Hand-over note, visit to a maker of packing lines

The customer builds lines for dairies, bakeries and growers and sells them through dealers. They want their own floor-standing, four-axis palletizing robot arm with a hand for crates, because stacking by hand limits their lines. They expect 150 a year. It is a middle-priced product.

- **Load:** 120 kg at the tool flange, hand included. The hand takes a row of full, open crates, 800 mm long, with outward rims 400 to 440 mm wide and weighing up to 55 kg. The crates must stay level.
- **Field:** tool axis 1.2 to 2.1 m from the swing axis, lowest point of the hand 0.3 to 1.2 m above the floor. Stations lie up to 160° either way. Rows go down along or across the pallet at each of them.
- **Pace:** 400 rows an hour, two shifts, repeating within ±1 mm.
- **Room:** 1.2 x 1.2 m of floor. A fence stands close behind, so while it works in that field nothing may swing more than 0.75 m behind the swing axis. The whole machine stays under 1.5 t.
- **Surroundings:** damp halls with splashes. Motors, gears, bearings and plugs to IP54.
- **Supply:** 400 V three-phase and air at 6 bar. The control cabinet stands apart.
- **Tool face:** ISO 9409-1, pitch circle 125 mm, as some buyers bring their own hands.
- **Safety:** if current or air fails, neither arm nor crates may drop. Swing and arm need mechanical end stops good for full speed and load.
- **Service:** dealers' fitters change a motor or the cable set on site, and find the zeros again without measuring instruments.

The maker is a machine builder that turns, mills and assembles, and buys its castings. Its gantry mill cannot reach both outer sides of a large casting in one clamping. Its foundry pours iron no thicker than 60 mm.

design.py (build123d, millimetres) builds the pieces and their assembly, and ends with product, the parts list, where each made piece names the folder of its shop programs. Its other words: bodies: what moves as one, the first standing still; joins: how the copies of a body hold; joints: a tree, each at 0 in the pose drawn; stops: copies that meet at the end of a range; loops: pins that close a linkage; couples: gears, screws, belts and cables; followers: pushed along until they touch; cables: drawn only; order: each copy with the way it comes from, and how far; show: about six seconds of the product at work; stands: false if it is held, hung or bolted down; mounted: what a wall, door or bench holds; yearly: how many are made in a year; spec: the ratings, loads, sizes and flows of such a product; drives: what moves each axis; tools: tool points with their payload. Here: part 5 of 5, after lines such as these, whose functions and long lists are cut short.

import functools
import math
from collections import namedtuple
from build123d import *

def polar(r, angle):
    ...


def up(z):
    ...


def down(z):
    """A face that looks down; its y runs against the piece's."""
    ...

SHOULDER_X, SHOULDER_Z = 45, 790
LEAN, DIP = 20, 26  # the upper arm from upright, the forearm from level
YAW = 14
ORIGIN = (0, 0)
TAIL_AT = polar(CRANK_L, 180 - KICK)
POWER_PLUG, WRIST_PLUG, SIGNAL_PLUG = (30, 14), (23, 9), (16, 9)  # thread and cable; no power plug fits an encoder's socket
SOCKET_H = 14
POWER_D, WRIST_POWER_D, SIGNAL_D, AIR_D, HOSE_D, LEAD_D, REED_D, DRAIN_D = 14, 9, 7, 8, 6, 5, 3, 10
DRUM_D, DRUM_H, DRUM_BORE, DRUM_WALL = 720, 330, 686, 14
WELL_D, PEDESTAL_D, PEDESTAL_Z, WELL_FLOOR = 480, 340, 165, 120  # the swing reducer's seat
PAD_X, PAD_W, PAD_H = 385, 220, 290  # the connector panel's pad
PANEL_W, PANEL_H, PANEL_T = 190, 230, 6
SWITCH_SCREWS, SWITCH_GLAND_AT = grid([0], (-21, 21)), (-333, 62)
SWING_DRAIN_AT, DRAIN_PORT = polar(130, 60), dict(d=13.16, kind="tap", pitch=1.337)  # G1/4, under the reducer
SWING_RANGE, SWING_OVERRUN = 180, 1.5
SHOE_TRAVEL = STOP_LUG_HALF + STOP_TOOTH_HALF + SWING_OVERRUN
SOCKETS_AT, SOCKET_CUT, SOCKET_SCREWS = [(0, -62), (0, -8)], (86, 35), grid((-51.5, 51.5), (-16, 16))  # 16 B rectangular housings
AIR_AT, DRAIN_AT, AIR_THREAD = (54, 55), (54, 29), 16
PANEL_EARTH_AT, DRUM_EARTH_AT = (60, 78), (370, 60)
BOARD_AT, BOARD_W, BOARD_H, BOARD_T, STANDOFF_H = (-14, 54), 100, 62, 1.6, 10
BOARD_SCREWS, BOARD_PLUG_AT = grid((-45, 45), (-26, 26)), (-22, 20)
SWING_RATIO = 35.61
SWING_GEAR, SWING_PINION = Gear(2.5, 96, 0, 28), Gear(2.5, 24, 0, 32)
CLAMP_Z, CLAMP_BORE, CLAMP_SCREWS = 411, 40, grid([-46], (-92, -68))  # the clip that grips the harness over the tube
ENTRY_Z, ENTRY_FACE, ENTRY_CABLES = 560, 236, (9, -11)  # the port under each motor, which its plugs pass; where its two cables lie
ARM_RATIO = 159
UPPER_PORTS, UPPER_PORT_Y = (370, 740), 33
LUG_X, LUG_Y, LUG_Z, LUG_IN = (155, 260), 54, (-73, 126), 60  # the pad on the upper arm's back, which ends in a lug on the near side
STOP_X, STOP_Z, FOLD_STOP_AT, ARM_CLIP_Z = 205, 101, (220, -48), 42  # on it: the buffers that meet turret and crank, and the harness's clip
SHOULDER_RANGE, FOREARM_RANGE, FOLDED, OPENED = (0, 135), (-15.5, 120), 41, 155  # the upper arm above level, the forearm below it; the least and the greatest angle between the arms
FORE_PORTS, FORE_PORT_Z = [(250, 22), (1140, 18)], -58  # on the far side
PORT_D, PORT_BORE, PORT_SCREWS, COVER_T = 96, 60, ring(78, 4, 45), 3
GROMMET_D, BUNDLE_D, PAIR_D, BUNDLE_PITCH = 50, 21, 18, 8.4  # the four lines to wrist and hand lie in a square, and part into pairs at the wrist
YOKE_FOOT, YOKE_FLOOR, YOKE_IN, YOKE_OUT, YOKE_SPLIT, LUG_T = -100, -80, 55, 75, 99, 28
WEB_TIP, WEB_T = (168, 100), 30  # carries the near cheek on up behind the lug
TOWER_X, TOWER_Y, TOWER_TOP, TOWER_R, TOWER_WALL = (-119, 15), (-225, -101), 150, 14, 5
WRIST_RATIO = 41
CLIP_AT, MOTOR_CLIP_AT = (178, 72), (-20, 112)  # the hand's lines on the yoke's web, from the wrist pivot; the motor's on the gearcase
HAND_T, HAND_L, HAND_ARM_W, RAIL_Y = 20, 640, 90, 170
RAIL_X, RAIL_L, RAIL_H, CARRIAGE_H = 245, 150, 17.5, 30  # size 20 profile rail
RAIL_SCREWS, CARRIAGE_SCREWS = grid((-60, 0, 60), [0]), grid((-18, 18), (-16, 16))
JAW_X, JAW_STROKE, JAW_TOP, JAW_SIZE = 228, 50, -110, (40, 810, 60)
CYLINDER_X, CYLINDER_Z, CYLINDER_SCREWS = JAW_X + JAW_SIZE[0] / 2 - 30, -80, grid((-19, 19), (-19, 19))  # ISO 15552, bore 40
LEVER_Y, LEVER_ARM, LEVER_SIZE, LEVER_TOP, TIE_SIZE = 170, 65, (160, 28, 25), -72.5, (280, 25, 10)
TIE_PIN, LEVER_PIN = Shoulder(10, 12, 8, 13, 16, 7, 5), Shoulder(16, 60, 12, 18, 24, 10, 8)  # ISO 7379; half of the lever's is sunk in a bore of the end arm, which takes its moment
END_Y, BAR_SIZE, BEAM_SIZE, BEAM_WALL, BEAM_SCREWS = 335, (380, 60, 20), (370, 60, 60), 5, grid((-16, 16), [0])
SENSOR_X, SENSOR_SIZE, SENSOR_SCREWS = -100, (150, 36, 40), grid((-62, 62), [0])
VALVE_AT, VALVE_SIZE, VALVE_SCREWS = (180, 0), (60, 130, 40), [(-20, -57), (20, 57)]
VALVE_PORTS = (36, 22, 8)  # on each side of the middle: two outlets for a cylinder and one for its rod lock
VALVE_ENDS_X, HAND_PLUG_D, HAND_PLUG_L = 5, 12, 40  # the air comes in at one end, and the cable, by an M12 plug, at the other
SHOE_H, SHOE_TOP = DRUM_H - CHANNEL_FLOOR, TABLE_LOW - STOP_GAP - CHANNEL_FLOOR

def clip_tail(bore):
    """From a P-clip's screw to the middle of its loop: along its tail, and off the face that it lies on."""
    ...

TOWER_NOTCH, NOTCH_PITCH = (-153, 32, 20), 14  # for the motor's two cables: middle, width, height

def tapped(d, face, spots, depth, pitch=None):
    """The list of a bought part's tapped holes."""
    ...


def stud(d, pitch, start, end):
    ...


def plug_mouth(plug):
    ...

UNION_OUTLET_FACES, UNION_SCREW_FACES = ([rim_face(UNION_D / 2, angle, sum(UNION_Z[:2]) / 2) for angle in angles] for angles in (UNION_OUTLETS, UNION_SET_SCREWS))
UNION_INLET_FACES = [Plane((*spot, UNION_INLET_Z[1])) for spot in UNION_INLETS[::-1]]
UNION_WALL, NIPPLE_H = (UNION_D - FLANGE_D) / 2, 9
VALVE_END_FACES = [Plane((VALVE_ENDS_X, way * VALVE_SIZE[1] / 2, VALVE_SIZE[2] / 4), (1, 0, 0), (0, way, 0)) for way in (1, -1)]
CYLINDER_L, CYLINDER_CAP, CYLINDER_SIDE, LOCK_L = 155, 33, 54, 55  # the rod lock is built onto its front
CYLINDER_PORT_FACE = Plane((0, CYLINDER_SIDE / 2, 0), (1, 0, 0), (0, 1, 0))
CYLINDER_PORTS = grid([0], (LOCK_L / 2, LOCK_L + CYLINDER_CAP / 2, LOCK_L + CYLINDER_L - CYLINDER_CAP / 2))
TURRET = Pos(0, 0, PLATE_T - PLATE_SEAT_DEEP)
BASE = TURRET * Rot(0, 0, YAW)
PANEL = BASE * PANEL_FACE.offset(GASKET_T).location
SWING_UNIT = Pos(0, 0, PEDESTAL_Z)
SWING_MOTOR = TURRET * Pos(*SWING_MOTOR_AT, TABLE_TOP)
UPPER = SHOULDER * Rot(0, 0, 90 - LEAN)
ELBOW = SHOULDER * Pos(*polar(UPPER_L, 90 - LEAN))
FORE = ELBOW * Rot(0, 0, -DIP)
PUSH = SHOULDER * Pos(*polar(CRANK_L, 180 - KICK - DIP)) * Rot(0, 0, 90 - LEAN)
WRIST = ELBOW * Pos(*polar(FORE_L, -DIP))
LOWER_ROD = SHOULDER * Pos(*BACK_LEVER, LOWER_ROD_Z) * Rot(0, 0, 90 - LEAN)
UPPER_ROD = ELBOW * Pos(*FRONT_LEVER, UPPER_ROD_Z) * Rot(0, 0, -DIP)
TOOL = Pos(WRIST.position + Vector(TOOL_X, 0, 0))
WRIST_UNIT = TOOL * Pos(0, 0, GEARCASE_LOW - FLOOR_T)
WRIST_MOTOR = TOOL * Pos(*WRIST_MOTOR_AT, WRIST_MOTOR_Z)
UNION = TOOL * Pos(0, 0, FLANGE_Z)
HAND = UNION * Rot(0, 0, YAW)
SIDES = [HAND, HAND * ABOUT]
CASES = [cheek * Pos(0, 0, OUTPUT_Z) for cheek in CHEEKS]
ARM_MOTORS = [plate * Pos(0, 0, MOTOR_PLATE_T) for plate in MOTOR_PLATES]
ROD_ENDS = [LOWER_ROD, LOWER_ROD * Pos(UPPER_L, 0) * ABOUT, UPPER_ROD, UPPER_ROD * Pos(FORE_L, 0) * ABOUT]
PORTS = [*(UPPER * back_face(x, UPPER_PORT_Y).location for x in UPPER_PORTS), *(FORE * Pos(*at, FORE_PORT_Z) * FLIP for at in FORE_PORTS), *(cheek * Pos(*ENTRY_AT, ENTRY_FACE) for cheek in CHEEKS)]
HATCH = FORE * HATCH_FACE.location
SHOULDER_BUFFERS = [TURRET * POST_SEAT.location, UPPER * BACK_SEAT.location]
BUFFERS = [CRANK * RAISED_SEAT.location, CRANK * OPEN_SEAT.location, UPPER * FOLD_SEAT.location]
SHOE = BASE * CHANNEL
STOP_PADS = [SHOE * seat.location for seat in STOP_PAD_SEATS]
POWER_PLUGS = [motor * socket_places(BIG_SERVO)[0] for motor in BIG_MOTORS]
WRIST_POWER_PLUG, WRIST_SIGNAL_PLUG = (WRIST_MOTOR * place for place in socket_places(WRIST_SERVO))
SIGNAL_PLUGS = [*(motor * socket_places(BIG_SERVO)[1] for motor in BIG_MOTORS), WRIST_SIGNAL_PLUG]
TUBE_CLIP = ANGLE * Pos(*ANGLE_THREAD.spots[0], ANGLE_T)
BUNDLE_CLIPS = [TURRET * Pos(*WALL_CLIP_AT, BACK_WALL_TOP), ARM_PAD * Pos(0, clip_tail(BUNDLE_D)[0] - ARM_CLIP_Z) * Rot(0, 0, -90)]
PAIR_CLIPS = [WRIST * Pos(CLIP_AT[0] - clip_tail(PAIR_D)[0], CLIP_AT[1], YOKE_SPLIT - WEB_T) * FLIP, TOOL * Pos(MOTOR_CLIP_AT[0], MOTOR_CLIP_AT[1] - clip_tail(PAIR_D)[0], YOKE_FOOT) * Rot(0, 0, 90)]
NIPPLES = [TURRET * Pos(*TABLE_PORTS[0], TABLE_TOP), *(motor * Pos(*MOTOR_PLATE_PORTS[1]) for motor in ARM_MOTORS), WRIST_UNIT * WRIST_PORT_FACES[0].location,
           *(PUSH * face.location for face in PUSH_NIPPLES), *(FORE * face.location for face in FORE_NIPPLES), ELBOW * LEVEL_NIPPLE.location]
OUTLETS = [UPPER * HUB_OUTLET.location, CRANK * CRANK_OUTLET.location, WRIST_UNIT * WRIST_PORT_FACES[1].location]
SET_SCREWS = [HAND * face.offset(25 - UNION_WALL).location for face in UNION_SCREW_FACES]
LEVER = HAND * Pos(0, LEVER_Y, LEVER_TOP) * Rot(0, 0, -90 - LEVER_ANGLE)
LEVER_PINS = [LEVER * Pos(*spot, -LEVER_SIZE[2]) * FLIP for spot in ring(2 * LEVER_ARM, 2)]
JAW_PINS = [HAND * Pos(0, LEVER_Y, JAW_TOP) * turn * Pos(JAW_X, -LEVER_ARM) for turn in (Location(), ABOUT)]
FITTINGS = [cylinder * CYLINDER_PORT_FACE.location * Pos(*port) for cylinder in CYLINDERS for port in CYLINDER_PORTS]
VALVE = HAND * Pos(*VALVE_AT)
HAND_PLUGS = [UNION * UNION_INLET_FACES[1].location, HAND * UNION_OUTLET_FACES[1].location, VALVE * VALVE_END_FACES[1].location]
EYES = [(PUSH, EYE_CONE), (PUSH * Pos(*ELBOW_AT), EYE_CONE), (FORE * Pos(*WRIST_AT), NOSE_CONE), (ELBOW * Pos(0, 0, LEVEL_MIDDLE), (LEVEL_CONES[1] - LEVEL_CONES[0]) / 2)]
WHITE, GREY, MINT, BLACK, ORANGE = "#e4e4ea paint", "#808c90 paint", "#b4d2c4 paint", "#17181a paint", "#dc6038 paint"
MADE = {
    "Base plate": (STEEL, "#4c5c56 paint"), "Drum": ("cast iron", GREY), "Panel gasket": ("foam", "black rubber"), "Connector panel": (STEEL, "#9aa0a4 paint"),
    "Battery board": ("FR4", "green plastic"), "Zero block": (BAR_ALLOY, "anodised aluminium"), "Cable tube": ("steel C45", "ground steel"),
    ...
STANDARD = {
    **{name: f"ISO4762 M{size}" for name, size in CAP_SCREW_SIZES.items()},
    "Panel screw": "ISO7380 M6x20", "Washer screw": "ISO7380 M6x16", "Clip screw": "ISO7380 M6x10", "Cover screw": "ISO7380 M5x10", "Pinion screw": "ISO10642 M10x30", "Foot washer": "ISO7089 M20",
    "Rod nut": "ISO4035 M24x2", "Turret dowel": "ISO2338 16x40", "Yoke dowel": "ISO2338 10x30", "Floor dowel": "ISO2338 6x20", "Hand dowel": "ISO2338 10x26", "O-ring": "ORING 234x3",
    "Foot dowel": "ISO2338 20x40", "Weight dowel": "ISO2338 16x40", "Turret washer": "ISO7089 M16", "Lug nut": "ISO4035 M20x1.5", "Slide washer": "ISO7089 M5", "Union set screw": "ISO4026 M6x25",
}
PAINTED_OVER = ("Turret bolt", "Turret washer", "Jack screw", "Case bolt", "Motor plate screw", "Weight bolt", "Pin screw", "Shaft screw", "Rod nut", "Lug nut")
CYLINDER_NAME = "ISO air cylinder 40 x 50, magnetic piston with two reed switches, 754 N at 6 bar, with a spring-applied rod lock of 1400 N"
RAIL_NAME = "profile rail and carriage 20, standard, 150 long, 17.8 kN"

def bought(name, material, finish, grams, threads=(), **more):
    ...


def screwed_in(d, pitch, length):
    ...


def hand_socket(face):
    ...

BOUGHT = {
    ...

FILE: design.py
    "Earth stud": bought("earth stud M6 with serrated collar, nuts and ring lugs", "brass", "brass", 11, screwed_in(6, 1, 14)),
    "Gasket stop": bought("spacer sleeve 6.4 x 10 x 4", "steel", "zinc steel", 1.5),
    "Hose clip": bought("rubber-lined P-clip 18 x 15", "steel", "zinc steel", 12),
    "Harness clip": bought("rubber-lined P-clip 21 x 15", "steel", "zinc steel", 14),
    "Tube clip": bought("rubber-lined P-clip 40 x 15", "steel", "zinc steel", 24),
    "Power plug": bought("keyed angle plug, motor and brake, 4 + 2 poles, 600 V 45 A", "aluminium", BLACK, 150, tapped(POWER_PLUG[0], down(2), [ORIGIN], SOCKET_H - 2, 1)),
    "Wrist power plug": bought("keyed angle plug M23, motor and brake, 4 + 2 poles, 600 V 20 A", "aluminium", BLACK, 95, tapped(WRIST_PLUG[0], down(2), [ORIGIN], SOCKET_H - 2, 1)),
    "Signal plug": bought("keyed angle plug M16, encoder, 9 poles, 60 V 3 A", "aluminium", BLACK, 45, tapped(SIGNAL_PLUG[0], down(2), [ORIGIN], SOCKET_H - 2, 1)),
    "Power socket": bought("keyed rectangular connector 16 B, bulkhead housing with grip frame, modules for 4 motors and 4 brakes, 690 V 40 A", "aluminium", "grey paint", 320),
    "Signal socket": bought("keyed rectangular connector 16 B, bulkhead housing with grip frame, 72 poles, 250 V 10 A", "aluminium", "grey paint", 300),
    "Air union": bought("push-in bulkhead union M16 x 1 for 8 mm tube", "brass", "nickel", 35, screwed_in(AIR_THREAD, 1, 22)),
    "Drain union": bought("push-in bulkhead union M16 x 1 for 10 mm tube, with cap", "brass", "nickel", 38, screwed_in(AIR_THREAD, 1, 22)),
    "Drain fitting": bought("push-in fitting G1/4 for 10 mm tube", "brass", "nickel", 20, screwed_in(13.16, 1.337, 7)),
    "Push-in fitting": bought("push-in fitting G1/4 for 6 mm tube", "brass", "nickel", 16, screwed_in(13.16, 1.337, 7)),
    "Standoff": bought("hexagon standoff M3 x 10, male and female", "brass", "nickel", 2, screwed_in(3, 0.5, 6) + tapped(3, up(STANDOFF_H), [ORIGIN], 7)),
    "Home switch": bought("inductive proximity switch 24 V 0.3 W, range 8", "PA6", "black plastic", 70),
    "Crate sensor": bought("diffuse photoelectric sensor 24 V 1 W", "aluminium", "#d8c0c4 paint", 240),
    "Valve block": bought("5/2 and 3/2 solenoid valves 24 V 2 W on a manifold with twin outlets, flow controls, check valves, pressure switch and M12 socket", "aluminium", BLACK, 620, hand_socket(VALVE_END_FACES[1])),
    "Rail": bought(RAIL_NAME, "bearing steel", "ground steel", 332),
    "Carriage": bought(RAIL_NAME, "bearing steel", "blackened steel", 300, tapped(5, up(CARRIAGE_H), CARRIAGE_SCREWS, 7)),
    "Cylinder barrel": bought(CYLINDER_NAME, "aluminium", "anodised aluminium", 1200, tapped(6, up(0), CYLINDER_SCREWS, 16) + tapped(13.16, CYLINDER_PORT_FACE, CYLINDER_PORTS, 10, 1.337)),
    "Cylinder rod": bought(CYLINDER_NAME, "steel C45", "chrome", 370, stud(12, 1.25, (0, 0, 30), (0, 0, 54))),
}


def some(name, first, last=None):
    return [f"{name}-{k}" for k in range(first, (last or first) + 1)]


def nth(name, k, count):
    """The kth set of count copies."""
    return some(name, count * (k - 1) + 1, count * k)


def one(*names, k=1):
    return [f"{name}-{k}" for name in names]


def servo_body(k):
    return one("Servo stator", "Servo brake", "Servo encoder", k=k)


SPACER_COPIES = ["Pivot spacer-1", "Pivot spacer-2", "Nose spacer-1", "Pivot spacer-3"]


def pivot_side(k):
    """What stands still with a pivot's pin."""
    return some("Bearing nut", k) + nth("Pivot bearing cone", k, 2) + [SPACER_COPIES[k - 1]]


def capped(k):
    return some("Pivot cap", k) + nth("Cap screw", k, 6)


def rod_fixing(k):
    return one("Rod spacer", "Rod end ball", "Lug pin", "Lug washer", "Lug nut", k=k)


def buffer(k):
    """The shoulder's two buffers and then the other three, each with its screws."""
    return (some("Shoulder buffer", k) if k < 3 else some("Buffer", k - 2)) + nth("Buffer screw", k, 2)


def port(k):
    return some("Port cover", k) + nth("Cover screw", k, 4) + (some("Grommet", k) if k < 5 else some("Cheek grommet", k - 4))


def jaw(k):
    return (one("Jaw beam", "Drive block", "Cylinder rod", k=k) + nth("Carriage", k, 2) + nth("Jaw hanger", k, 2) + nth("Hanger screw", k, 8) + nth("Jaw screw", k, 4) + nth("Block screw", k, 2)
            + nth("Finger", k, 3) + nth("Finger pad", k, 3) + nth("Finger screw", k, 6) + nth("End stop", k, 2) + nth("End stop screw", k, 4) + some("Tie pin", k + 2))


BODIES = {
    "base": one("Base plate", "Drum"),
    "stop shoe": one("Stop shoe") + some("Stop pad", 1, 2),
    "turret": (one("Turret", "Turret dowel", "Turret diamond pin", "Swing table", "Swing reducer case", "Tube seal", "Swing cam", "Harness angle", "Tube clip", "Harness clip") + some("Clip screw", 3) + some("Clip screw", 5)
               + some("Table bolt", 1, 12) + some("Turret bolt", 1, 12) + some("Turret washer", 1, 12) + buffer(1) + some("Case bolt", 1, 32) + some("Motor plate screw", 1, 16) + some("Motor bolt", 1, 12) + port(5) + port(6) + rod_fixing(1)
               + [copy for k in (1, 2) for copy in one("Arm reducer case", "Motor plate", "O-ring", "Cam screw", "Angle screw", "Window grommet", k=k)]
               + [copy for k in (1, 2, 3) for copy in servo_body(k) + one("Power plug", "Signal plug", "Grease nipple", "Vent plug", k=k)]),
    "swing gear": one("Swing reducer input", "Swing gear") + some("Gear screw", 1, 6),
    "swing rotor": one("Servo rotor", "Swing pinion", "End washer", "Pinion screw"),
    "shoulder rotor": some("Servo rotor", 2) + one("Arm reducer input gear", "Input gear screw"),
    "crank rotor": some("Servo rotor", 3) + one("Arm reducer input gear", "Input gear screw", k=2),
    "upper arm": (one("Upper arm", "Arm reducer carrier", "Outlet plug", "Elbow shaft", "Elbow sleeve", "Elbow spacer") + nth("Carrier bolt", 1, 9) + buffer(2) + buffer(5) + some("Harness clip", 2) + some("Clip screw", 4)
                  + some("Shaft screw", 1, 6) + some("Elbow bearing cone", 1, 2) + pivot_side(4) + port(1) + port(2)),
    "crank": (one("Crank", "Counterweight", "Crank pin", "Nut collar") + one("Arm reducer carrier", "Outlet plug", k=2) + nth("Carrier bolt", 2, 9) + some("Weight bolt", 1, 4) + one("Weight dowel", "Weight diamond pin")
              + nth("Pin screw", 1, 4) + pivot_side(1) + buffer(3) + buffer(4)),
    "push rod": one("Push rod") + some("Pivot bearing cup", 1, 4) + some("Pivot seal", 1, 3) + capped(1) + some("Grease nipple", 5, 6),
    "forearm": (one("Forearm", "Hatch cover", "Tail pin", "Pin sleeve") + some("Elbow bearing cup", 1, 2) + some("Elbow seal", 1, 2) + nth("Pin screw", 2, 4) + pivot_side(2) + capped(2)
                + nth("Pivot bearing cup", 3, 2) + some("Pivot seal", 4, 5) + port(3) + port(4) + some("Cover screw", 25, 30) + some("Grease nipple", 7, 8)),
    "levelling plate": one("Levelling plate") + nth("Pivot bearing cup", 4, 2) + some("Pivot seal", 6) + capped(4) + rod_fixing(2) + rod_fixing(3) + some("Grease nipple", 9),
    "lower rod": one("Lower rod") + some("Rod end", 1, 2) + some("Rod nut", 1, 2),
    "upper rod": one("Upper rod") + some("Rod end", 3, 4) + some("Rod nut", 3, 4),
    "wrist": (one("Wrist yoke", "Wrist gearcase", "Wrist floor", "Wrist cover", "Wrist pin", "Wrist servo stator", "Wrist servo brake", "Wrist servo encoder", "Wrist reducer case", "Motor slide", "Wrist belt")
              + one("Yoke dowel", "Yoke diamond pin", "Floor dowel", "Floor diamond pin", "Belt cover", "Jack screw", "Notch grommet", "Wrist power plug", "Union stator", "Union screw", "Hand plug") + some("Pin sleeve", 2) + nth("Pin screw", 3, 4) + pivot_side(3) + capped(3) + rod_fixing(4)
              + [copy for k in (1, 2) for copy in one("Hose clip", "Clip screw", k=k)] + [copy for k in (1, 2, 3, 4) for copy in one("Wrist motor screw", "Slide washer", "Slide screw", k=k)]
              + some("Yoke screw", 1, 6) + some("Yoke washer", 1, 6) + some("Cover screw", 31, 34) + some("Floor screw", 1, 6) + some("Wrist reducer screw", 1, 8) + some("Wrist cover screw", 1, 3) + one("Signal plug", "Grease nipple", k=4) + some("Outlet plug", 3)),
    "wrist input": one("Wrist reducer input", "Reducer pulley") + one("Gear washer", "Washer screw", k=2),
    "wrist rotor": one("Wrist servo rotor", "Motor pulley", "Gear washer", "Washer screw"),
    "hand": (one("Wrist reducer carrier", "Tool flange", "Union rotor", "Hand plate", "Centring ring", "Hand dowel", "Crate sensor", "Valve block", "Lever pin") + some("Union set screw", 1, 3) + some("Hand plug", 2, 3)
             + [copy for k in (1, 2) for copy in one("Cylinder bracket", "Cylinder barrel", "End arm", "End bar", "Guard beam", "Sensor screw", "Valve screw", k=k)]
             + some("Flange screw", 1, 6) + some("Hand screw", 1, 6) + some("Rail", 1, 4) + some("Rail screw", 1, 12)
             + some("Cylinder screw", 1, 8) + some("Push-in fitting", 1, 6) + some("Plate screw", 1, 12) + some("Beam screw", 1, 4)),
    "right jaw": jaw(1),
    "left jaw": jaw(2),
    "jaw lever": one("Jaw lever") + some("Lever bush", 1, 2) + some("Tie pin", 1, 2),
    "right tie": some("Tie bar", 1) + some("Link bush", 1, 2),
    "left tie": some("Tie bar", 2) + some("Link bush", 3, 4),
}
JOINS = [
    ["Cable tube-1", "Drum-1", "press"], ["Hand dowel-1", "Hand plate-1", "press"],
    *([copy, "Base plate-1", "press"] for copy in one("Foot dowel", "Foot diamond pin")),
    *([copy, "Counterweight-1", "press"] for copy in one("Weight dowel", "Weight diamond pin")),
    *([copy, "Cable tube-1", "press"] for copy in some("Tube bush", 1, 2)),
    *([copy, "Swing table-1", "press"] for copy in one("Turret dowel", "Turret diamond pin", "Tube seal")),
    *([copy, "Wrist gearcase-1", "press"] for copy in one("Yoke dowel", "Yoke diamond pin", "Floor dowel", "Floor diamond pin")),
    *([copy, "Push rod-1", "press"] for copy in some("Pivot bearing cup", 1, 4) + some("Pivot seal", 1, 3)),
    *([copy, "Forearm-1", "press"] for copy in some("Elbow bearing cup", 1, 2) + some("Elbow seal", 1, 2) + some("Pivot bearing cup", 5, 6) + some("Pivot seal", 4, 5)),
    *([copy, "Levelling plate-1", "press"] for copy in some("Pivot bearing cup", 7, 8) + some("Pivot seal", 6)),
    *([f"O-ring-{k}", f"Motor plate-{k}", "press"] for k in (1, 2)),  # stretched into its groove, and squeezed 23% by the reducer's case
    *([copy, "Jaw lever-1", "press"] for copy in some("Lever bush", 1, 2)),
    *([copy, f"Tie bar-{k}", "press"] for k in (1, 2) for copy in nth("Link bush", k, 2)),
    *([f"Finger pad-{k}", f"Finger-{k}", "glue"] for k in range(1, 7)),
]

UP, DOWN, NEAR, FAR, BACK, FORWARD = (0, 0, 1), (0, 0, -1), (0, -1, 0), (0, 1, 0), (-1, 0, 0), (1, 0, 0)


def point(place, *at):
    return tuple((place * Pos(*at)).position) if at else tuple(place.position)


def way(place, along=UP):
    return tuple(Vector(point(place, *along)) - place.position)


def hinge(name, on, moves, place, axis, span=None, **more):
    return {"name": name, "type": "hinge", "on": on, "moves": moves, "at": point(place), "axis": axis, **({"range": span} if span else {}), **more}


# Axis 2 leans from 45 back to 90 forward, and axis 3 takes the forearm from 15.5 above level to 120 below it.
# Each range is the axis's whole travel, but the two limit each other: the controller keeps 41 to 155 degrees between upper arm and forearm, and the hand off the floor
# Five buffers stand 0.7 degrees past the ranges. At full speed with 120 kg, and with what the weight adds while they give, they take:
#   axis 2 forward 690 J in 3.5 degrees, and backward 630 J in 3.3; the forearm raised 640 J in 4.4; the arms folded 770 J in 4.7, and opened 800 J in 6.2.
#   None is squeezed by more than 40%, and no metal meets. The brakes stop the rotors.
# Axis 1 meets its stop at 181.5 degrees each way from its zero; a pad takes 1,750 J in 44 mm, with 80 kN. Axis 4 winds nothing up, and needs no stop.
# With the mastering pins in, the upper arm stands 45 degrees above level, the forearm 30 below it, the hand square to the arm, and the swing at its zero.
JOINTS = [
    hinge("swing", "base", "turret", TURRET * SWING_UNIT * Pos(0, 0, 80), UP, (YAW - SWING_RANGE, YAW + SWING_RANGE)),
    hinge("shoulder", "turret", "upper arm", CASES[0] * Pos(0, 0, 60), FAR, [90 - LEAN - angle for angle in SHOULDER_RANGE[::-1]], after={"forearm": 180 - OPENED - DIP}),
    hinge("forearm", "turret", "crank", CASES[1] * Pos(0, 0, 60), FAR, [angle - DIP for angle in FOREARM_RANGE], after={"shoulder": 55 - LEAN}),
    hinge("elbow", "upper arm", "forearm", ELBOW, FAR),
    hinge("crank pin", "crank", "push rod", PUSH, FAR),
    hinge("levelling plate", "upper arm", "levelling plate", EYES[3][0], FAR),
    hinge("lower rod", "turret", "lower rod", LOWER_ROD, FAR),
    hinge("upper rod", "levelling plate", "upper rod", UPPER_ROD, FAR),
    hinge("wrist pivot", "forearm", "wrist", WRIST, FAR),
    hinge("tool turn", "wrist", "hand", WRIST_UNIT * Pos(0, 0, -30), UP, (-360 - YAW, 360 - YAW)),
    hinge("swing gear", "turret", "swing gear", TURRET * SWING_UNIT * Pos(0, 0, 110), UP),
    hinge("swing rotor", "turret", "swing rotor", SWING_MOTOR, UP),
    hinge("shoulder rotor", "turret", "shoulder rotor", ARM_MOTORS[0], FAR),
    hinge("crank rotor", "turret", "crank rotor", ARM_MOTORS[1], FAR),
    hinge("wrist input", "wrist", "wrist input", WRIST_UNIT, UP),
    hinge("wrist rotor", "wrist", "wrist rotor", WRIST_MOTOR, UP),
    *({"name": name, "type": "slide", "on": "hand", "moves": name, "at": point(side, JAW_X, 0, -HAND_T - RAIL_H), "axis": way(side, FORWARD), "range": (0, JAW_STROKE)} for name, side in zip(("right jaw", "left jaw"), SIDES)),
    hinge("jaw lever", "hand", "jaw lever", LEVER * Pos(0, 0, -LEVER_SIZE[2] / 2), UP),
    *(hinge(name, "jaw lever", name, pin * Pos(0, 0, TIE_PIN.length / 2), UP) for name, pin in zip(("right tie", "left tie"), LEVER_PINS)),
    hinge("stop shoe", "base", "stop shoe", SHOE * Pos(0, 0, SHOE_H / 2), UP, (-SHOE_TRAVEL, SHOE_TRAVEL), lifts_off=True),  # it lies in its channel, under the table
]
STOPS = [{"joint": "stop shoe", "at": at, "between": [pad, "Drum-1"]} for at, pad in zip((SHOE_TRAVEL, -SHOE_TRAVEL), some("Stop pad", 1, 2))]
FOLLOWERS = [{"joint": "stop shoe", "between": ["Stop shoe-1", "Swing table-1"], "pushed": True}]
LOOPS = [
    {"between": ["push rod", "forearm"], "at": point(FORE, *TAIL_AT), "axis": FAR},
    {"between": ["lower rod", "levelling plate"], "at": point(ROD_ENDS[1]), "axis": FAR},
    {"between": ["upper rod", "wrist"], "at": point(ROD_ENDS[3]), "axis": FAR},
    *({"between": [f"{side} tie", f"{side} jaw"], "at": point(pin, 0, 0, TIE_PIN.length / 2), "axis": UP} for side, pin in zip(("right", "left"), JAW_PINS)),
]
COUPLES = [
    {"follows": "swing gear", "drive": "swing", "ratio": -SWING_RATIO, "between": ["Swing reducer input-1", "Swing reducer carrier-1"], "unit": True},
    {"follows": "swing rotor", "drive": "swing gear", "ratio": -SWING_GEAR.teeth / SWING_PINION.teeth, "between": ["Swing pinion-1", "Swing gear-1"]},
    {"follows": "shoulder rotor", "drive": "shoulder", "ratio": ARM_RATIO, "between": ["Arm reducer input gear-1", "Arm reducer carrier-1"], "unit": True},
    {"follows": "crank rotor", "drive": "forearm", "ratio": ARM_RATIO, "between": ["Arm reducer input gear-2", "Arm reducer carrier-2"], "unit": True},
    {"follows": "wrist input", "drive": "tool turn", "ratio": WRIST_RATIO, "between": ["Wrist reducer input-1", "Wrist reducer carrier-1"], "unit": True},
    {"follows": "wrist rotor", "drive": "wrist input", "between": ["Motor pulley-1", "Reducer pulley-1"], "belt": "Wrist belt-1"},
]
# Rated and peak torque: the motor's, times the ratio, times 0.8, or the reducer's limit where that is lower. The cylinders are rated at 5 bar, shutting.
# With 120 kg at the flange, axis 2 holds 2,700 N m at most, and axis 3 1,570; with the hand on top of that, 3,300 and 2,300. Each one's brake holds 6,800.
DRIVES = [
    {"joint": "swing", "by": one("Servo stator", "Servo rotor"), "rated": 3100, "peak": 7800, "speed": 100, "brake": True},
    {"joint": "shoulder", "by": one("Servo stator", "Servo rotor", k=2), "rated": 3600, "peak": 8900, "speed": 110, "brake": True},
    {"joint": "forearm", "by": one("Servo stator", "Servo rotor", k=3), "rated": 3600, "peak": 8900, "speed": 110, "brake": True},
    {"joint": "tool turn", "by": one("Wrist servo stator", "Wrist servo rotor"), "rated": 200, "peak": 600, "speed": 195, "brake": True},
    *({"joint": name, "by": one("Cylinder barrel", "Cylinder rod", k=k), "rated": 530, "peak": 630, "speed": 200} for k, name in ((1, "right jaw"), (2, "left jaw"))),
]


def put(copies, come_from=None, travel=60):
    return {"put": copies, **({"from": come_from, "travel": travel} if come_from else {})}


def led(copies, *moves):
    """Put in by several straight moves, each a way and a length, listed from its place outward."""
    return {"put": copies, "path": [[length * v for v in along] for along, length in moves]}


def built(name, steps, *entry):
    """Built aside, then put in as one."""
    return [{"group": name, "steps": steps}, led([f"@{name}"], *entry)]


def eye_filled(cup, cone, k, spacer):
    """The cups are pressed in alone; cones and spacer lie loose between the seals until the pin slides through them."""
    return [put(one(cup, cone, k=k), NEAR, 120), put([spacer], FAR, 120), put(one(cup, cone, k=k + 1), FAR, 120)]


def pivot_bearings(k):
    return eye_filled("Pivot bearing cup", "Pivot bearing cone", 2 * k - 1, SPACER_COPIES[k - 1])


def straight_in(name, places, *copies):
    return [put(some(name, k), way(places[k - 1]), 30) for k in copies]


def clip_on(clip, screw, place):
    return [put([clip], way(place), 40), put(some("Clip screw", screw), way(place), 40)]


def cap_on(k, side):
    return [put(some("Bearing nut", k), side, 400), put(some("Pivot cap", k), side, 400), put(nth("Cap screw", k, 6), side, 400)]


def arm_drive(k, side):
    motor = k + 1
    return [
        put(one("Arm reducer case", "Arm reducer carrier", k=k), side, 200), put(nth("Case bolt", k, 16), side, 100), put(nth("Carrier bolt", k, 9), side, 200),
        *built(f"motor plate {k}", [put(some("Motor plate", k)), put(some("O-ring", k), [-v for v in side], 20)], (side, 100)),
        put(nth("Motor plate screw", k, 8), side), put(one("Grease nipple", "Vent plug", k=motor), side),
        *built(f"motor {motor}", [put(servo_body(motor) + some("Servo rotor", motor)), *(put(some(name, k), [-v for v in side], 120) for name in ("Arm reducer input gear", "Input gear screw"))], (side, 200)),
        put(nth("Motor bolt", motor, 4), side, 300), *port_closed(k + 4),
        *(led(some(name, motor), (DOWN, 20), (side, 200)) for name in ("Signal plug", "Power plug")),
    ]


def rod_built(name, ends, place):
    steps = [put(one(name))]
    for k, outward in zip(ends, (way(place, BACK), way(place, FORWARD))):
        steps += built(f"rod end {k}", [put(one("Rod end", "Rod end ball", k=k)), put(some("Rod nut", k), [-v for v in outward], 70)], (outward, 70))
    return steps


def lug_nut_on(*copies):
    return [put(some(name, k), NEAR) for k in copies for name in ("Lug washer", "Lug nut")]


def buffer_on(k):
    outward = way((SHOULDER_BUFFERS + BUFFERS)[k - 1])
    return [put(buffer(k)[:1], outward, 100), put(buffer(k)[1:], outward, 100)]


def port_closed(k):
    outward = way(PORTS[k - 1])
    return [*built(f"port {k}", [put(some("Port cover", k)), put(port(k)[-1:], outward, 20)], (outward, 100)), put(nth("Cover screw", k, 4), outward)]


def jaw_fitted(k):
    outward, across = way(SIDES[k - 1], FORWARD), way(SIDES[k - 1], FAR)
    inward = [-v for v in outward]
    return [
        put(nth("Rail", k, 2), DOWN), put(nth("Rail screw", k, 6), DOWN), put(nth("Carriage", k, 2), outward, 200), put(nth("Jaw hanger", k, 2), DOWN, 100), put(nth("Hanger screw", k, 8), DOWN, 100),
        *built(f"cylinder {k}", [put(some("Cylinder bracket", k)), put(one("Cylinder barrel", "Cylinder rod", k=k), inward, 100), put(nth("Cylinder screw", k, 4), outward, 100),
                                 put(some("Drive block", k), outward), put(nth("Push-in fitting", k, 3), across)], (DOWN, 200)),
        put(nth("Plate screw", k, 2), UP),
        *built(f"jaw {k}", [put(some("Jaw beam", k)), put(nth("Finger", k, 3), inward), put(nth("Finger screw", k, 6) + nth("Finger pad", k, 3), inward),
                            *(put(copies, way(SIDES[k - 1], end)) for n, end in ((2 * k - 1, NEAR), (2 * k, FAR)) for copies in (some("End stop", n), nth("End stop screw", n, 2)))], (DOWN, 250)),
        put(nth("Jaw screw", k, 4), DOWN, 250), put(nth("Block screw", k, 2), outward),
    ]


def tie_fitted(k):
    return [*built(f"tie {k}", [put(some("Tie bar", k)), put(nth("Link bush", k, 2), DOWN)], (way(SIDES[k - 1], FORWARD), 400)), put(some("Tie pin", k), DOWN, 250), put(some("Tie pin", k + 2), UP, 150)]


OUT_OF_PANEL = way(PANEL)
INTO_PANEL = way(PANEL, DOWN)
ORDER = [
    put(one("Base plate")), put(one("Foot dowel", "Foot diamond pin"), UP),
    *built("drum", [put(one("Drum")), put(one("Cable tube"), UP, 250), put(one("Tube bush", "Drain fitting"), DOWN, 200)], (UP, 100)), put(some("Foot washer", 1, 8), UP, 400), put(some("Foot bolt", 1, 8), UP, 400),
    put(one("Home switch", "Switch gland", "Zero block"), UP), put(some("Switch screw", 1, 2) + some("Zero block screw", 1, 2), UP),
    *built("stop shoe", [put(one("Stop shoe")), *straight_in("Stop pad", STOP_PADS, 1, 2)], (UP, 120)),
    put(one("Swing reducer carrier", "Swing reducer case", "Swing reducer input"), UP, 300), put(some("Swing carrier bolt", 1, 12), UP, 300),
    put(one("Swing gear"), UP, 100), put(some("Gear screw", 1, 6), UP, 100),
    *built("table", [put(one("Swing table")), put(one("Turret dowel", "Turret diamond pin"), UP)], (UP, 150)), put(some("Table bolt", 1, 12), UP, 150),
    put(one("Tube seal", "Grease nipple", "Vent plug", "Swing cam"), UP), put(some("Cam screw", 1, 2) + some("Tube bush", 2), UP),
    *built("angle", [put(one("Harness angle")), *clip_on("Tube clip-1", 5, TUBE_CLIP)], (UP, 60)), put(some("Angle screw", 1, 2), UP),
    *built("motor 1", [put(servo_body(1) + one("Servo rotor")), put(one("Swing pinion"), DOWN, 80), put(one("End washer"), DOWN), put(one("Pinion screw"), DOWN)], (UP, 120)),
    put(nth("Motor bolt", 1, 4), UP, 320), put(one("Signal plug", "Power plug"), BACK, 500),
    *built("turret", [put(one("Turret")), put(one("Window grommet"), FAR), put(some("Window grommet", 2), NEAR)], (UP, 350)),
    put(some("Turret washer", 1, 12), UP, 700), put(some("Turret bolt", 1, 12), UP, 700), *buffer_on(1), *clip_on("Harness clip-1", 3, BUNDLE_CLIPS[0]),

    # The crank's pivot is closed on the bench, where its nut and cap stand open, and crank and push rod are hoisted in together
    *built("crank", [
        put(one("Crank")), *straight_in("Outlet plug", OUTLETS, 2), *buffer_on(3), *buffer_on(4),
        *built("push rod", [put(one("Push rod")), *pivot_bearings(1), *pivot_bearings(2), put(some("Pivot seal", 1, 2), FAR), put(some("Pivot seal", 3), NEAR), *straight_in("Grease nipple", NIPPLES, 5, 6)], (NEAR, 100)),
        put(one("Crank pin"), FAR, 200), put(nth("Pin screw", 1, 4), FAR, 200), put(one("Nut collar"), NEAR), *cap_on(1, NEAR)], (UP, 450)), *arm_drive(2, FAR),
    *built("upper arm", [put(one("Upper arm")), *buffer_on(2), *buffer_on(5), *clip_on("Harness clip-2", 4, BUNDLE_CLIPS[1]), *port_closed(1), *port_closed(2),
                         *straight_in("Outlet plug", OUTLETS, 1)], (UP, 450)), *arm_drive(1, NEAR),
    *built("forearm", [
        put(one("Forearm")), *eye_filled("Elbow bearing cup", "Elbow bearing cone", 1, "Elbow spacer-1"), *pivot_bearings(3), *straight_in("Grease nipple", NIPPLES, 7, 8),
        put(one("Elbow seal") + some("Pivot seal", 4), FAR), put(some("Elbow seal", 2) + some("Pivot seal", 5), NEAR), *port_closed(3), *port_closed(4),
        put(one("Hatch cover"), way(HATCH)), put(some("Cover screw", 25, 30), way(HATCH))], (way(UPPER, FORWARD), 300)),
    put(one("Elbow shaft"), FAR, 320), put(some("Shaft screw", 1, 6), FAR), put(one("Elbow sleeve"), NEAR, 200),
    put(one("Tail pin"), NEAR, 200), put(nth("Pin screw", 2, 4), NEAR), put(one("Pin sleeve"), FAR, 100), *cap_on(2, FAR),
    *built("counterweight", [put(one("Counterweight")), put(one("Weight dowel", "Weight diamond pin"), NEAR)], (FAR, 300)), put(some("Weight bolt", 1, 4), NEAR, 400),
    # The lower rod brings its upper pin with it, and the levelling plate slides onto that pin and the elbow shaft at once
    led(one("Rod spacer"), (FAR, 6), (BACK, 300)),
    *built("lower rod", [*rod_built("Lower rod", (1, 2), LOWER_ROD), put(some("Lug pin", 2), FAR, 100), put(some("Rod spacer", 2), NEAR)], (BACK, 900)),
    put(one("Lug pin"), NEAR, 200), *(led(one(name), (FAR, 19), (BACK, 300)) for name in ("Lug washer", "Lug nut")),
    *built("levelling plate", [put(one("Levelling plate")), *pivot_bearings(4), put(some("Pivot seal", 6), FAR), *straight_in("Grease nipple", NIPPLES, 9)], (NEAR, 150)), *cap_on(4, NEAR), *lug_nut_on(2),
    *built("wrist", [put(one("Wrist gearcase")), put(one("Floor dowel", "Floor diamond pin"), DOWN), put(one("Yoke dowel", "Yoke diamond pin"), UP), put(one("Wrist yoke"), UP), put(some("Yoke washer", 1, 6), UP, 320), put(some("Yoke screw", 1, 6), UP, 320),
                     *clip_on("Hose clip-1", 1, PAIR_CLIPS[0]), *clip_on("Hose clip-2", 2, PAIR_CLIPS[1])], (way(FORE, FORWARD), 400)),
    put(one("Wrist pin"), NEAR, 350), put(nth("Pin screw", 3, 4), NEAR, 200), put(some("Pin sleeve", 2), FAR, 150), *cap_on(3, FAR),
    # The belt is laid between the flanges of the reducer's pulley on the bench, and comes up with the floor. The motor follows, slid in, and a finger through the window leads the belt round its pulley
    *built("wrist drive", [
        put(one("Wrist floor")), put(one("Wrist reducer case", "Wrist reducer carrier", "Wrist reducer input"), DOWN, 80), put(some("Wrist reducer screw", 1, 8), DOWN, 100),
        *straight_in("Grease nipple", NIPPLES, 4), *straight_in("Outlet plug", OUTLETS, 3),
        put(one("Reducer pulley"), UP), put(some("Gear washer", 2), UP), put(some("Washer screw", 2), UP), {"put": one("Wrist belt"), "in_place": "wound"},
        put(one("Tool flange"), DOWN), put(some("Flange screw", 1, 6), DOWN)], (DOWN, 100)),
    put(some("Floor screw", 1, 6), DOWN, 120),
    *built("wrist motor", [put(one("Wrist servo stator", "Wrist servo rotor", "Wrist servo brake", "Wrist servo encoder")), put(one("Motor slide"), DOWN), put(some("Wrist motor screw", 1, 4), UP, 200),
                           put(one("Motor pulley"), DOWN, 80), put(one("Gear washer"), DOWN), put(one("Washer screw"), DOWN)], (UP, 400)),
    # The jack screw tightens the belt, which is tried through the window; then the slide is clamped and the covers go on
    put(one("Jack screw"), NEAR), put(some("Slide washer", 1, 4), UP, 400), put(some("Slide screw", 1, 4), UP, 400), put(one("Wrist power plug") + some("Signal plug", 4), UP, 200),
    put(one("Belt cover"), DOWN), put(some("Cover screw", 31, 34), DOWN), put(one("Notch grommet"), UP), put(one("Wrist cover"), UP, 350), put(some("Wrist cover screw", 1, 3), DOWN, 200),
    put(one("Union rotor", "Union stator"), DOWN, 300), put(one("Union screw"), DOWN, 100), *straight_in("Union set screw", SET_SCREWS, 1, 2, 3), *straight_in("Hand plug", HAND_PLUGS, 1, 2),
    *(led(some("Rod spacer", k), (FAR, 6), (UP, 900)) for k in (3, 4)), *built("upper rod", rod_built("Upper rod", (3, 4), UPPER_ROD), (UP, 900)), put(some("Lug pin", 3, 4), FAR, 200), *lug_nut_on(3, 4),
    put(one("Panel gasket"), OUT_OF_PANEL), put(some("Gasket stop", 1, 6), OUT_OF_PANEL), put(some("Earth stud", 2), UP),
    *built("panel", [put(one("Connector panel")), put(one("Power socket", "Signal socket", "Air union", "Drain union", "Earth stud"), OUT_OF_PANEL), put(some("Socket screw", 1, 8), OUT_OF_PANEL),
                     put(some("Standoff", 1, 4), INTO_PANEL), put(one("Battery board"), INTO_PANEL), put(some("Board screw", 1, 4), INTO_PANEL)], (OUT_OF_PANEL, 200)),
    put(some("Panel screw", 1, 6), OUT_OF_PANEL),
    *built("hand", [
        put(one("Hand plate")), put(one("Centring ring", "Hand dowel"), UP), put(some("End arm", 1, 2), DOWN, 350), put(some("Plate screw", 5, 12), UP),
        put(some("End bar", 1, 2), DOWN, 300), put(some("Guard beam", 1, 2), DOWN, 300), put(some("Beam screw", 1, 4), DOWN, 300), *jaw_fitted(1), *jaw_fitted(2),
        *built("jaw lever", [put(one("Jaw lever")), put(one("Lever bush"), UP), put(some("Lever bush", 2), DOWN)], (DOWN, 250)), put(one("Lever pin"), DOWN, 250), *tie_fitted(1), *tie_fitted(2),
        put(one("Crate sensor"), DOWN, 200), put(some("Sensor screw", 1, 2), DOWN, 200), put(one("Valve block"), UP), put(some("Valve screw", 1, 2), UP), *straight_in("Hand plug", HAND_PLUGS, 3)], (DOWN, 100)),
    put(some("Hand screw", 1, 6), DOWN, 350),
]

# The controller stands in a cabinet of its own; its cables end at the connector panel.
# Rails, all from the controller and each behind its fuse there:
#   400 V three-phase from four servo drivers: 16.5 A, and 40 A peak, each to axes 1 to 3 (4 x 4 mm2), 9 A peak to axis 4 (4 x 1 mm2), through the power socket; the fourth core earths each motor.
#   24 V 4 A from four brake outputs: 1.1 A to each big brake and 0.4 A to the wrist's, on a pair in each motor's power cable. The brakes close without it.
#   5 V 1 A from the drivers to the four absolute encoders, with a data pair each, through the signal socket.
#   3.6 V 0.2 mA from two lithium cells on the battery board, by the battery lead and the signal socket, keeps the encoders' turn counts.
#   24 V 1 A from the I/O unit: the home switch on an input by its own lead; the two valves on outputs, and the pressure switch, the reed switches and the crate sensor on inputs, by the hand cable and the slip ring.
#   Earth from the power socket to a stud on the panel, and on to a stud on the drum.
#   Air at 6 bar from the union on the panel, through the rotary union, to the valve block. The jaws shut when the valve has no current.
#   The rod locks are let off only while the jaws move: without current or air their springs hold each rod with 1,400 N, and the tie bars add the two.
# The stop buttons, on the pendant and the fence, open the cabinet's contactors: that cuts the four drivers and the brake outputs.

def laid(body, place, d, *corners):
    """A cable's points along straight runs from corner to corner, with a bend of five diameters' radius, or what there is room for, at each."""
    spots = [Vector(point(place, *corner)) for corner in corners]
    runs = [b - a for a, b in zip(spots, spots[1:])]
    through = [(spots[0], runs[0])]
    for k, (come, go) in enumerate(zip(runs, runs[1:])):
        room = min(come.length / (2 if k else 1), go.length / (2 if k < len(runs) - 2 else 1))
        reach = min(5 * d * math.tan(math.radians(come.get_angle(go) / 2)), room)
        through += [(spots[k + 1] - come.normalized() * reach, come), (spots[k + 1] + go.normalized() * reach, go)]
    through.append((spots[-1], runs[-1]))
    kept = [here for here, there in zip(through, through[1:]) if (there[0] - here[0]).length > 1] + through[-1:]
    return [[body, tuple(at), tuple(heading.normalized())] for at, heading in kept]


def cable(d, finish, *stretches):
    """Each stretch (body, place, corners) lies on a body, and between them the cable hangs free."""
    return {"d": d, "finish": finish, "through": [spot for stretch in stretches for spot in (stretch if isinstance(stretch, list) else laid(*stretch[:2], d, *stretch[2:]))]}


def seen_from(frame, place, *at):
    return point(frame.inverse() * place, *at)


def into_plug(frame, place, plug, straight):
    reach, _, high = plug_mouth(plug)
    return [seen_from(frame, place, reach + run, 0, high) for run in (straight, 0)]


def behind_panel(x, y, *depths):
    return [seen_from(BASE, PANEL, x, y, -depth) for depth in depths]


SOCKET_BACK = 20 - PANEL_T
SHEATH, HOSE, EARTH = "black rubber", "#23272b plastic", "#8a9a30 plastic"


def up_the_tube(start, across, low, spot):
    """In a wide bow into the cable tube. Between the socket's grip frame and the clip over the tube 1.2 m or more lie free, so the swing twists them by 150 degrees a metre; the bow also lets the panel come out."""
    x, y, _ = seen_from(BASE, TURRET, *spot, 0)
    side = math.copysign(1, across)
    return ("base", BASE, *start, (262, 1.6 * across, low), (165, side * 170 + 2.2 * across, low), (-110, side * 150 + 2.2 * across, low), (x - 70, y + side * 50, low), (x, y, low), (x, y, 170))


def from_socket(socket, across, low, spot):
    return up_the_tube(behind_panel(across, SOCKETS_AT[socket][1], SOCKET_BACK, SOCKET_BACK + 68), across, low, spot)


def swing_motor_cable(d, socket, across, low, spot, place, plug, *corners):
    return cable(d, SHEATH, from_socket(socket, across, low, spot), ("turret", TURRET, (*spot, CLAMP_Z - 8), (*spot, CLAMP_Z + 20), *corners, *into_plug(TURRET, place, plug, 18)))


def arm_motor_cable(k, d, socket, across, low, spot, plug):
    """Through the cheek's window and its port to the motor of axis 2 or 3."""
    side, place = (-1, 1)[k], (POWER_PLUGS, SIGNAL_PLUGS)[socket][k + 1]
    x, y, z = seen_from(TURRET, place, plug_mouth(plug)[0], 0, plug_mouth(plug)[2])
    lane, mouth = SHOULDER_X - side * ENTRY_CABLES[socket], ENTRY_FACE + COVER_T + 3
    run = ((abs(y) - mouth) ** 2 + (z - ENTRY_Z) ** 2 + (x - lane) ** 2) / (4 * (abs(y) - mouth))  # to the corners of an S of two equal arcs
    return cable(d, SHEATH, from_socket(socket, across, low, spot),
                 ("turret", TURRET, (*spot, CLAMP_Z - 8), (*spot, 452), (lane - 16, side * 120, 515 - 14 * socket), (lane, side * 185, ENTRY_Z), (lane, side * (mouth + run), ENTRY_Z), (x, y - side * run, z), (x, y, z)))


def bundle():
    """The middle of the four lines to wrist and hand. Clips and grommets grip it on each side of every joint.
    Behind the shoulder it hangs in a loop with 220 to spare, which the arm draws up as it leans forward; it crosses the elbow beside the pivot."""
    (low, high), (first, last) = UPPER_PORTS, FORE_PORTS
    x, y, z = seen_from(TURRET, BUNDLE_CLIPS[0], clip_tail(BUNDLE_D)[0], 0, clip_tail(BUNDLE_D)[1])
    over_pad = LUG_Y + clip_tail(BUNDLE_D)[1]
    return cable(WRIST_POWER_D, SHEATH,
                 ("turret", TURRET, (*polar(9, 144), CLAMP_Z - 8), (*polar(9, 144), 460), (-45, y + 46, 530), (-45, y + 46, z), (x, y + 46, z), (x, y - 46, z), (x + 16, y - 46, 525), (x + 50, -88, 525), (x + 5, -ARM_CLIP_Z, 690)),
                 ("upper arm", UPPER, (60, 205, ARM_CLIP_Z), (105, 185, ARM_CLIP_Z), (170, over_pad, ARM_CLIP_Z), (270, over_pad, ARM_CLIP_Z), (305, 95, 25), (low, 95, 0), (low, -50, 0), (high, -45, 0), (high, 85, 0), (830, 90, -125), (900, 90, -135)),
                 ("forearm", FORE, (120, 75, -135), (*first, -120), (*first, 0), (*last, 0), (*last, -120), (last[0] + 90, 35, -125)))["through"]


def in_bundle(k):
    """The kth line: its spot in the tube, and its points."""
    out, before, points = Vector(polar(BUNDLE_PITCH / math.sqrt(2), 9 + 90 * k)), Vector(UP), []
    for body, at, heading in bundle():
        turn = before.cross(Vector(heading))
        out, before = out.rotate(Axis((0, 0, 0), turn), before.get_angle(Vector(heading))) if turn.length > 1e-6 else out, Vector(heading)
        points.append([body, tuple(Vector(at) + out), heading])
    return points[0][1][:2], points


def wrist_motor_cable(d, socket, across, low, k, offset, place, plug):
    """Past the wrist pivot, through the clip, round the gearcase's back under the forearm, and into the cover's notch."""
    spot, points = in_bundle(k)
    x, y, z = seen_from(TOOL, place, plug_mouth(plug)[0], 0, plug_mouth(plug)[2])
    level, middle = YOKE_FOOT + TOWER_NOTCH[2] / 2, TOWER_NOTCH[0] + math.copysign(NOTCH_PITCH / 2, y - TOWER_NOTCH[0])
    (u, v), high = MOTOR_CLIP_AT, YOKE_FOOT + clip_tail(PAIR_D)[1]
    return cable(d, SHEATH, from_socket(socket, across, low, spot), points,
                 ("wrist", TOOL, (u + 45, v + offset, -30), (u + 45, v + offset, high), (u - 85, v + offset, high), (-150 - offset, 50, -140), (-165 - offset, -60, -140), (-165 - offset, middle, level), (TOWER_X[0] - 3, middle, level)),
                 ("wrist", TOOL, (TOWER_X[0], middle, level), (TOWER_X[0] + 28, middle, level), (TOWER_X[0] + 24, y, z), (x, y, z)))


def down_to_the_union(offset, end):
    """Past the wrist pivot, and down the wrist's front through the clip."""
    (x, y), z = CLIP_AT, YOKE_SPLIT - WEB_T - clip_tail(PAIR_D)[1] + offset
    return ("wrist", WRIST, (40, 55 + offset, -135), (x + 22, y + 42 + offset, -100), (x, y + 42 + offset, z), (x, -30, z), (x, -100, seen_from(WRIST, end)[2]), seen_from(WRIST, end))


def on_the_hand(d, finish, start, end, out):
    """From the rotary union to an end of the valve block."""
    x, y, z = seen_from(HAND, end)
    return cable(d, finish, ("hand", HAND, seen_from(HAND, start), seen_from(HAND, start, 0, 0, out), (x, seen_from(HAND, start, 0, 0, out)[1], z), (x, y, z)))


def cylinder_hose(side, k):
    """From the valve, down through a gap in the hand plate, to a fitting on the right (1) or the left (-1) cylinder."""
    x, y, z = seen_from(HAND, FITTINGS[k if side > 0 else 5 - k], 0, 0, 15)
    face, port, high = VALVE_AT[0] + VALVE_SIZE[0] / 2, side * VALVE_PORTS[k], VALVE_SIZE[2] / 4
    turn, lane = face + 30 + 9 * k, side * (74 + 9 * k)
    return cable(HOSE_D, HOSE, ("hand", HAND, (face + 1, port, high), (turn, port, high), (turn, lane, high), (turn, lane, z), (x, lane, z), (x, y - side * 8, z)))


def from_valve_end(side, x, z, *corners):
    return ("hand", HAND, (x, side * VALVE_SIZE[1] / 2, z), (x, side * 112, z), *corners)


IN_PLUG, IN_PORT = Pos(0, 0, HAND_PLUG_L), Pos(0, 0, NIPPLE_H - 8)
SIGNAL_SOCKET_Y = SOCKETS_AT[1][1]
CABLES = [
    swing_motor_cable(POWER_D, 0, -10, 18, polar(12.5, -36), POWER_PLUGS[0], POWER_PLUG),
    swing_motor_cable(SIGNAL_D, 1, -6, 38, polar(1.8, -36), SIGNAL_PLUGS[0], SIGNAL_PLUG, (6, 6, 500)),
    arm_motor_cable(0, POWER_D, 0, -29, 66, polar(12.5, -108), POWER_PLUG),
    arm_motor_cable(0, SIGNAL_D, 1, -14, 54, polar(16.5, -159), SIGNAL_PLUG),
    arm_motor_cable(1, POWER_D, 0, 29, 18, polar(12.5, 36), POWER_PLUG),
    arm_motor_cable(1, SIGNAL_D, 1, 6, 62, polar(16.5, 87), SIGNAL_PLUG),
    wrist_motor_cable(WRIST_POWER_D, 0, 6, 54, 1, -4, WRIST_POWER_PLUG, WRIST_PLUG),
    wrist_motor_cable(SIGNAL_D, 1, 30, 46, 0, 4, WRIST_SIGNAL_PLUG, SIGNAL_PLUG),
    cable(SIGNAL_D, SHEATH, from_socket(1, 22, 34, in_bundle(3)[0]), in_bundle(3)[1], down_to_the_union(-4, HAND_PLUGS[0] * IN_PLUG)),  # the hand cable
    cable(AIR_D, HOSE, up_the_tube(behind_panel(*AIR_AT, 12, 95), -14, 46, in_bundle(2)[0]), in_bundle(2)[1], down_to_the_union(4, UNION * UNION_INLET_FACES[0].location * IN_PORT)),
    on_the_hand(SIGNAL_D, SHEATH, HAND_PLUGS[1] * IN_PLUG, HAND_PLUGS[2] * IN_PLUG, 26),
    on_the_hand(AIR_D, HOSE, HAND * UNION_OUTLET_FACES[0].location * IN_PORT, VALVE * VALVE_END_FACES[0].location * IN_PORT, 45),
    *(cylinder_hose(side, k) for side in (1, -1) for k in range(3)),
    cable(LEAD_D, SHEATH, from_valve_end(-1, 168, 10, (168, -112, -55), (45, -112, -55), (45, -280, -55), (45, -280, -170), (45, -END_Y, -170), (SENSOR_X + SENSOR_SIZE[0] / 2, -END_Y, -170))),  # the crate sensor
    cable(REED_D, SHEATH, from_valve_end(1, 158, 10, (158, 112, -55), (90, 60, -55), (90, CYLINDER_SIDE / 2 - 1.5, -65))),  # the reed switches
    cable(REED_D, SHEATH, from_valve_end(-1, 156, 10, (156, -112, -40), (100, -66, -40), (-90, -66, -60), (-90, 1.5 - CYLINDER_SIDE / 2, -65))),
    cable(DRAIN_D, "clear", ("base", BASE, (*SWING_DRAIN_AT, WELL_FLOOR - 7), (*SWING_DRAIN_AT, 73), (305, 125, 73), *behind_panel(*DRAIN_AT, 62, 12))),  # the swing reducer's old grease
    cable(LEAD_D, SHEATH, ("base", BASE, (SWITCH_GLAND_AT[0], 15, DRUM_H + 44), (*SWITCH_GLAND_AT, DRUM_H + 44), (*SWITCH_GLAND_AT, 50), (0, 305, 60), (230, 200, 50), (300, 90, 50),  # the home switch
                           *behind_panel(37, SIGNAL_SOCKET_Y, SOCKET_BACK + 45, SOCKET_BACK))),
    cable(LEAD_D, SHEATH, ("base", BASE, *behind_panel(BOARD_AT[0] + BOARD_PLUG_AT[0], BOARD_AT[1] - BOARD_PLUG_AT[1], STANDOFF_H + BOARD_T, 60), *behind_panel(-37, SIGNAL_SOCKET_Y, 60, SOCKET_BACK))),  # the battery lead
    cable(LEAD_D, EARTH, ("base", BASE, *behind_panel(*PANEL_EARTH_AT, 14 - PANEL_T, 40), *behind_panel(66, 20, 46), *behind_panel(39, SOCKETS_AT[0][1] + 6, 46, SOCKET_BACK))),
    cable(LEAD_D, EARTH, ("base", BASE, *behind_panel(*PANEL_EARTH_AT, -PANEL_T - 12), (PAD_X + 19, DRUM_EARTH_AT[1], PAD_H + 12), (*DRUM_EARTH_AT, PAD_H + 12))),
]

product = {
    "name": "Four-axis palletizing robot with crate hand",
    "yearly": 150,
    "pieces": {**{name: {"folder": name.lower().replace(" ", "_"), "material": material, "finish": finish} for name, (material, finish) in MADE.items()},
               **{name: {"bought": size, **({"finish": WHITE} if name in PAINTED_OVER else {})} for name, size in STANDARD.items()}, **BOUGHT},
    "bodies": BODIES,
    "joins": JOINS,
    "joints": JOINTS,
    "stops": STOPS,
    "loops": LOOPS,
    "followers": FOLLOWERS,
    "couples": COUPLES,
    "drives": DRIVES,
    "tools": [{"on": "Tool flange-1", "at": point(HAND), "payload_kg": 120}],
    "cables": CABLES,
    "order": ORDER,
    "show": [
        {"move": {"right jaw": JAW_STROKE, "left jaw": JAW_STROKE}, "seconds": 0.4},
        {"move": {"shoulder": 4, "forearm": 6}, "seconds": 0.6},
        {"move": {"right jaw": 0, "left jaw": 0}, "seconds": 0.4},
        {"move": {"shoulder": -12, "forearm": -22}, "seconds": 0.8},
        {"move": {"swing": -120, "tool turn": 90}, "seconds": 1.4},
        {"move": {"shoulder": 22, "forearm": 18}, "seconds": 0.9},
        {"move": {"right jaw": JAW_STROKE, "left jaw": JAW_STROKE}, "seconds": 0.4},
        {"move": {"shoulder": -5, "forearm": -12}, "seconds": 0.7},
        {"move": {"swing": 0, "shoulder": 0, "forearm": 0, "tool turn": 0, "right jaw": 0, "left jaw": 0}, "seconds": 1.4},
    ],
    "stands": False,
    "mounted": ["Base plate-1"],  # anchored to the floor inside a fence, which is the guard for the crank, the rods and the jaws
    # IP 54 holds for motors, gear rooms, bearings and plugs; the cable ways through drum, turret and arms are open
    "spec": {"grams": 1345000, "volts": 400, "ip": 54, "mates": [["Tool flange-1", "PCD 125"]],
             "flows": [{"of": "air", "bar": 6, "in": point(PANEL, *AIR_AT, PANEL_T + 12), "out": point(PANEL, *AIR_AT, PANEL_T - 20), "bore": 6}]},
}
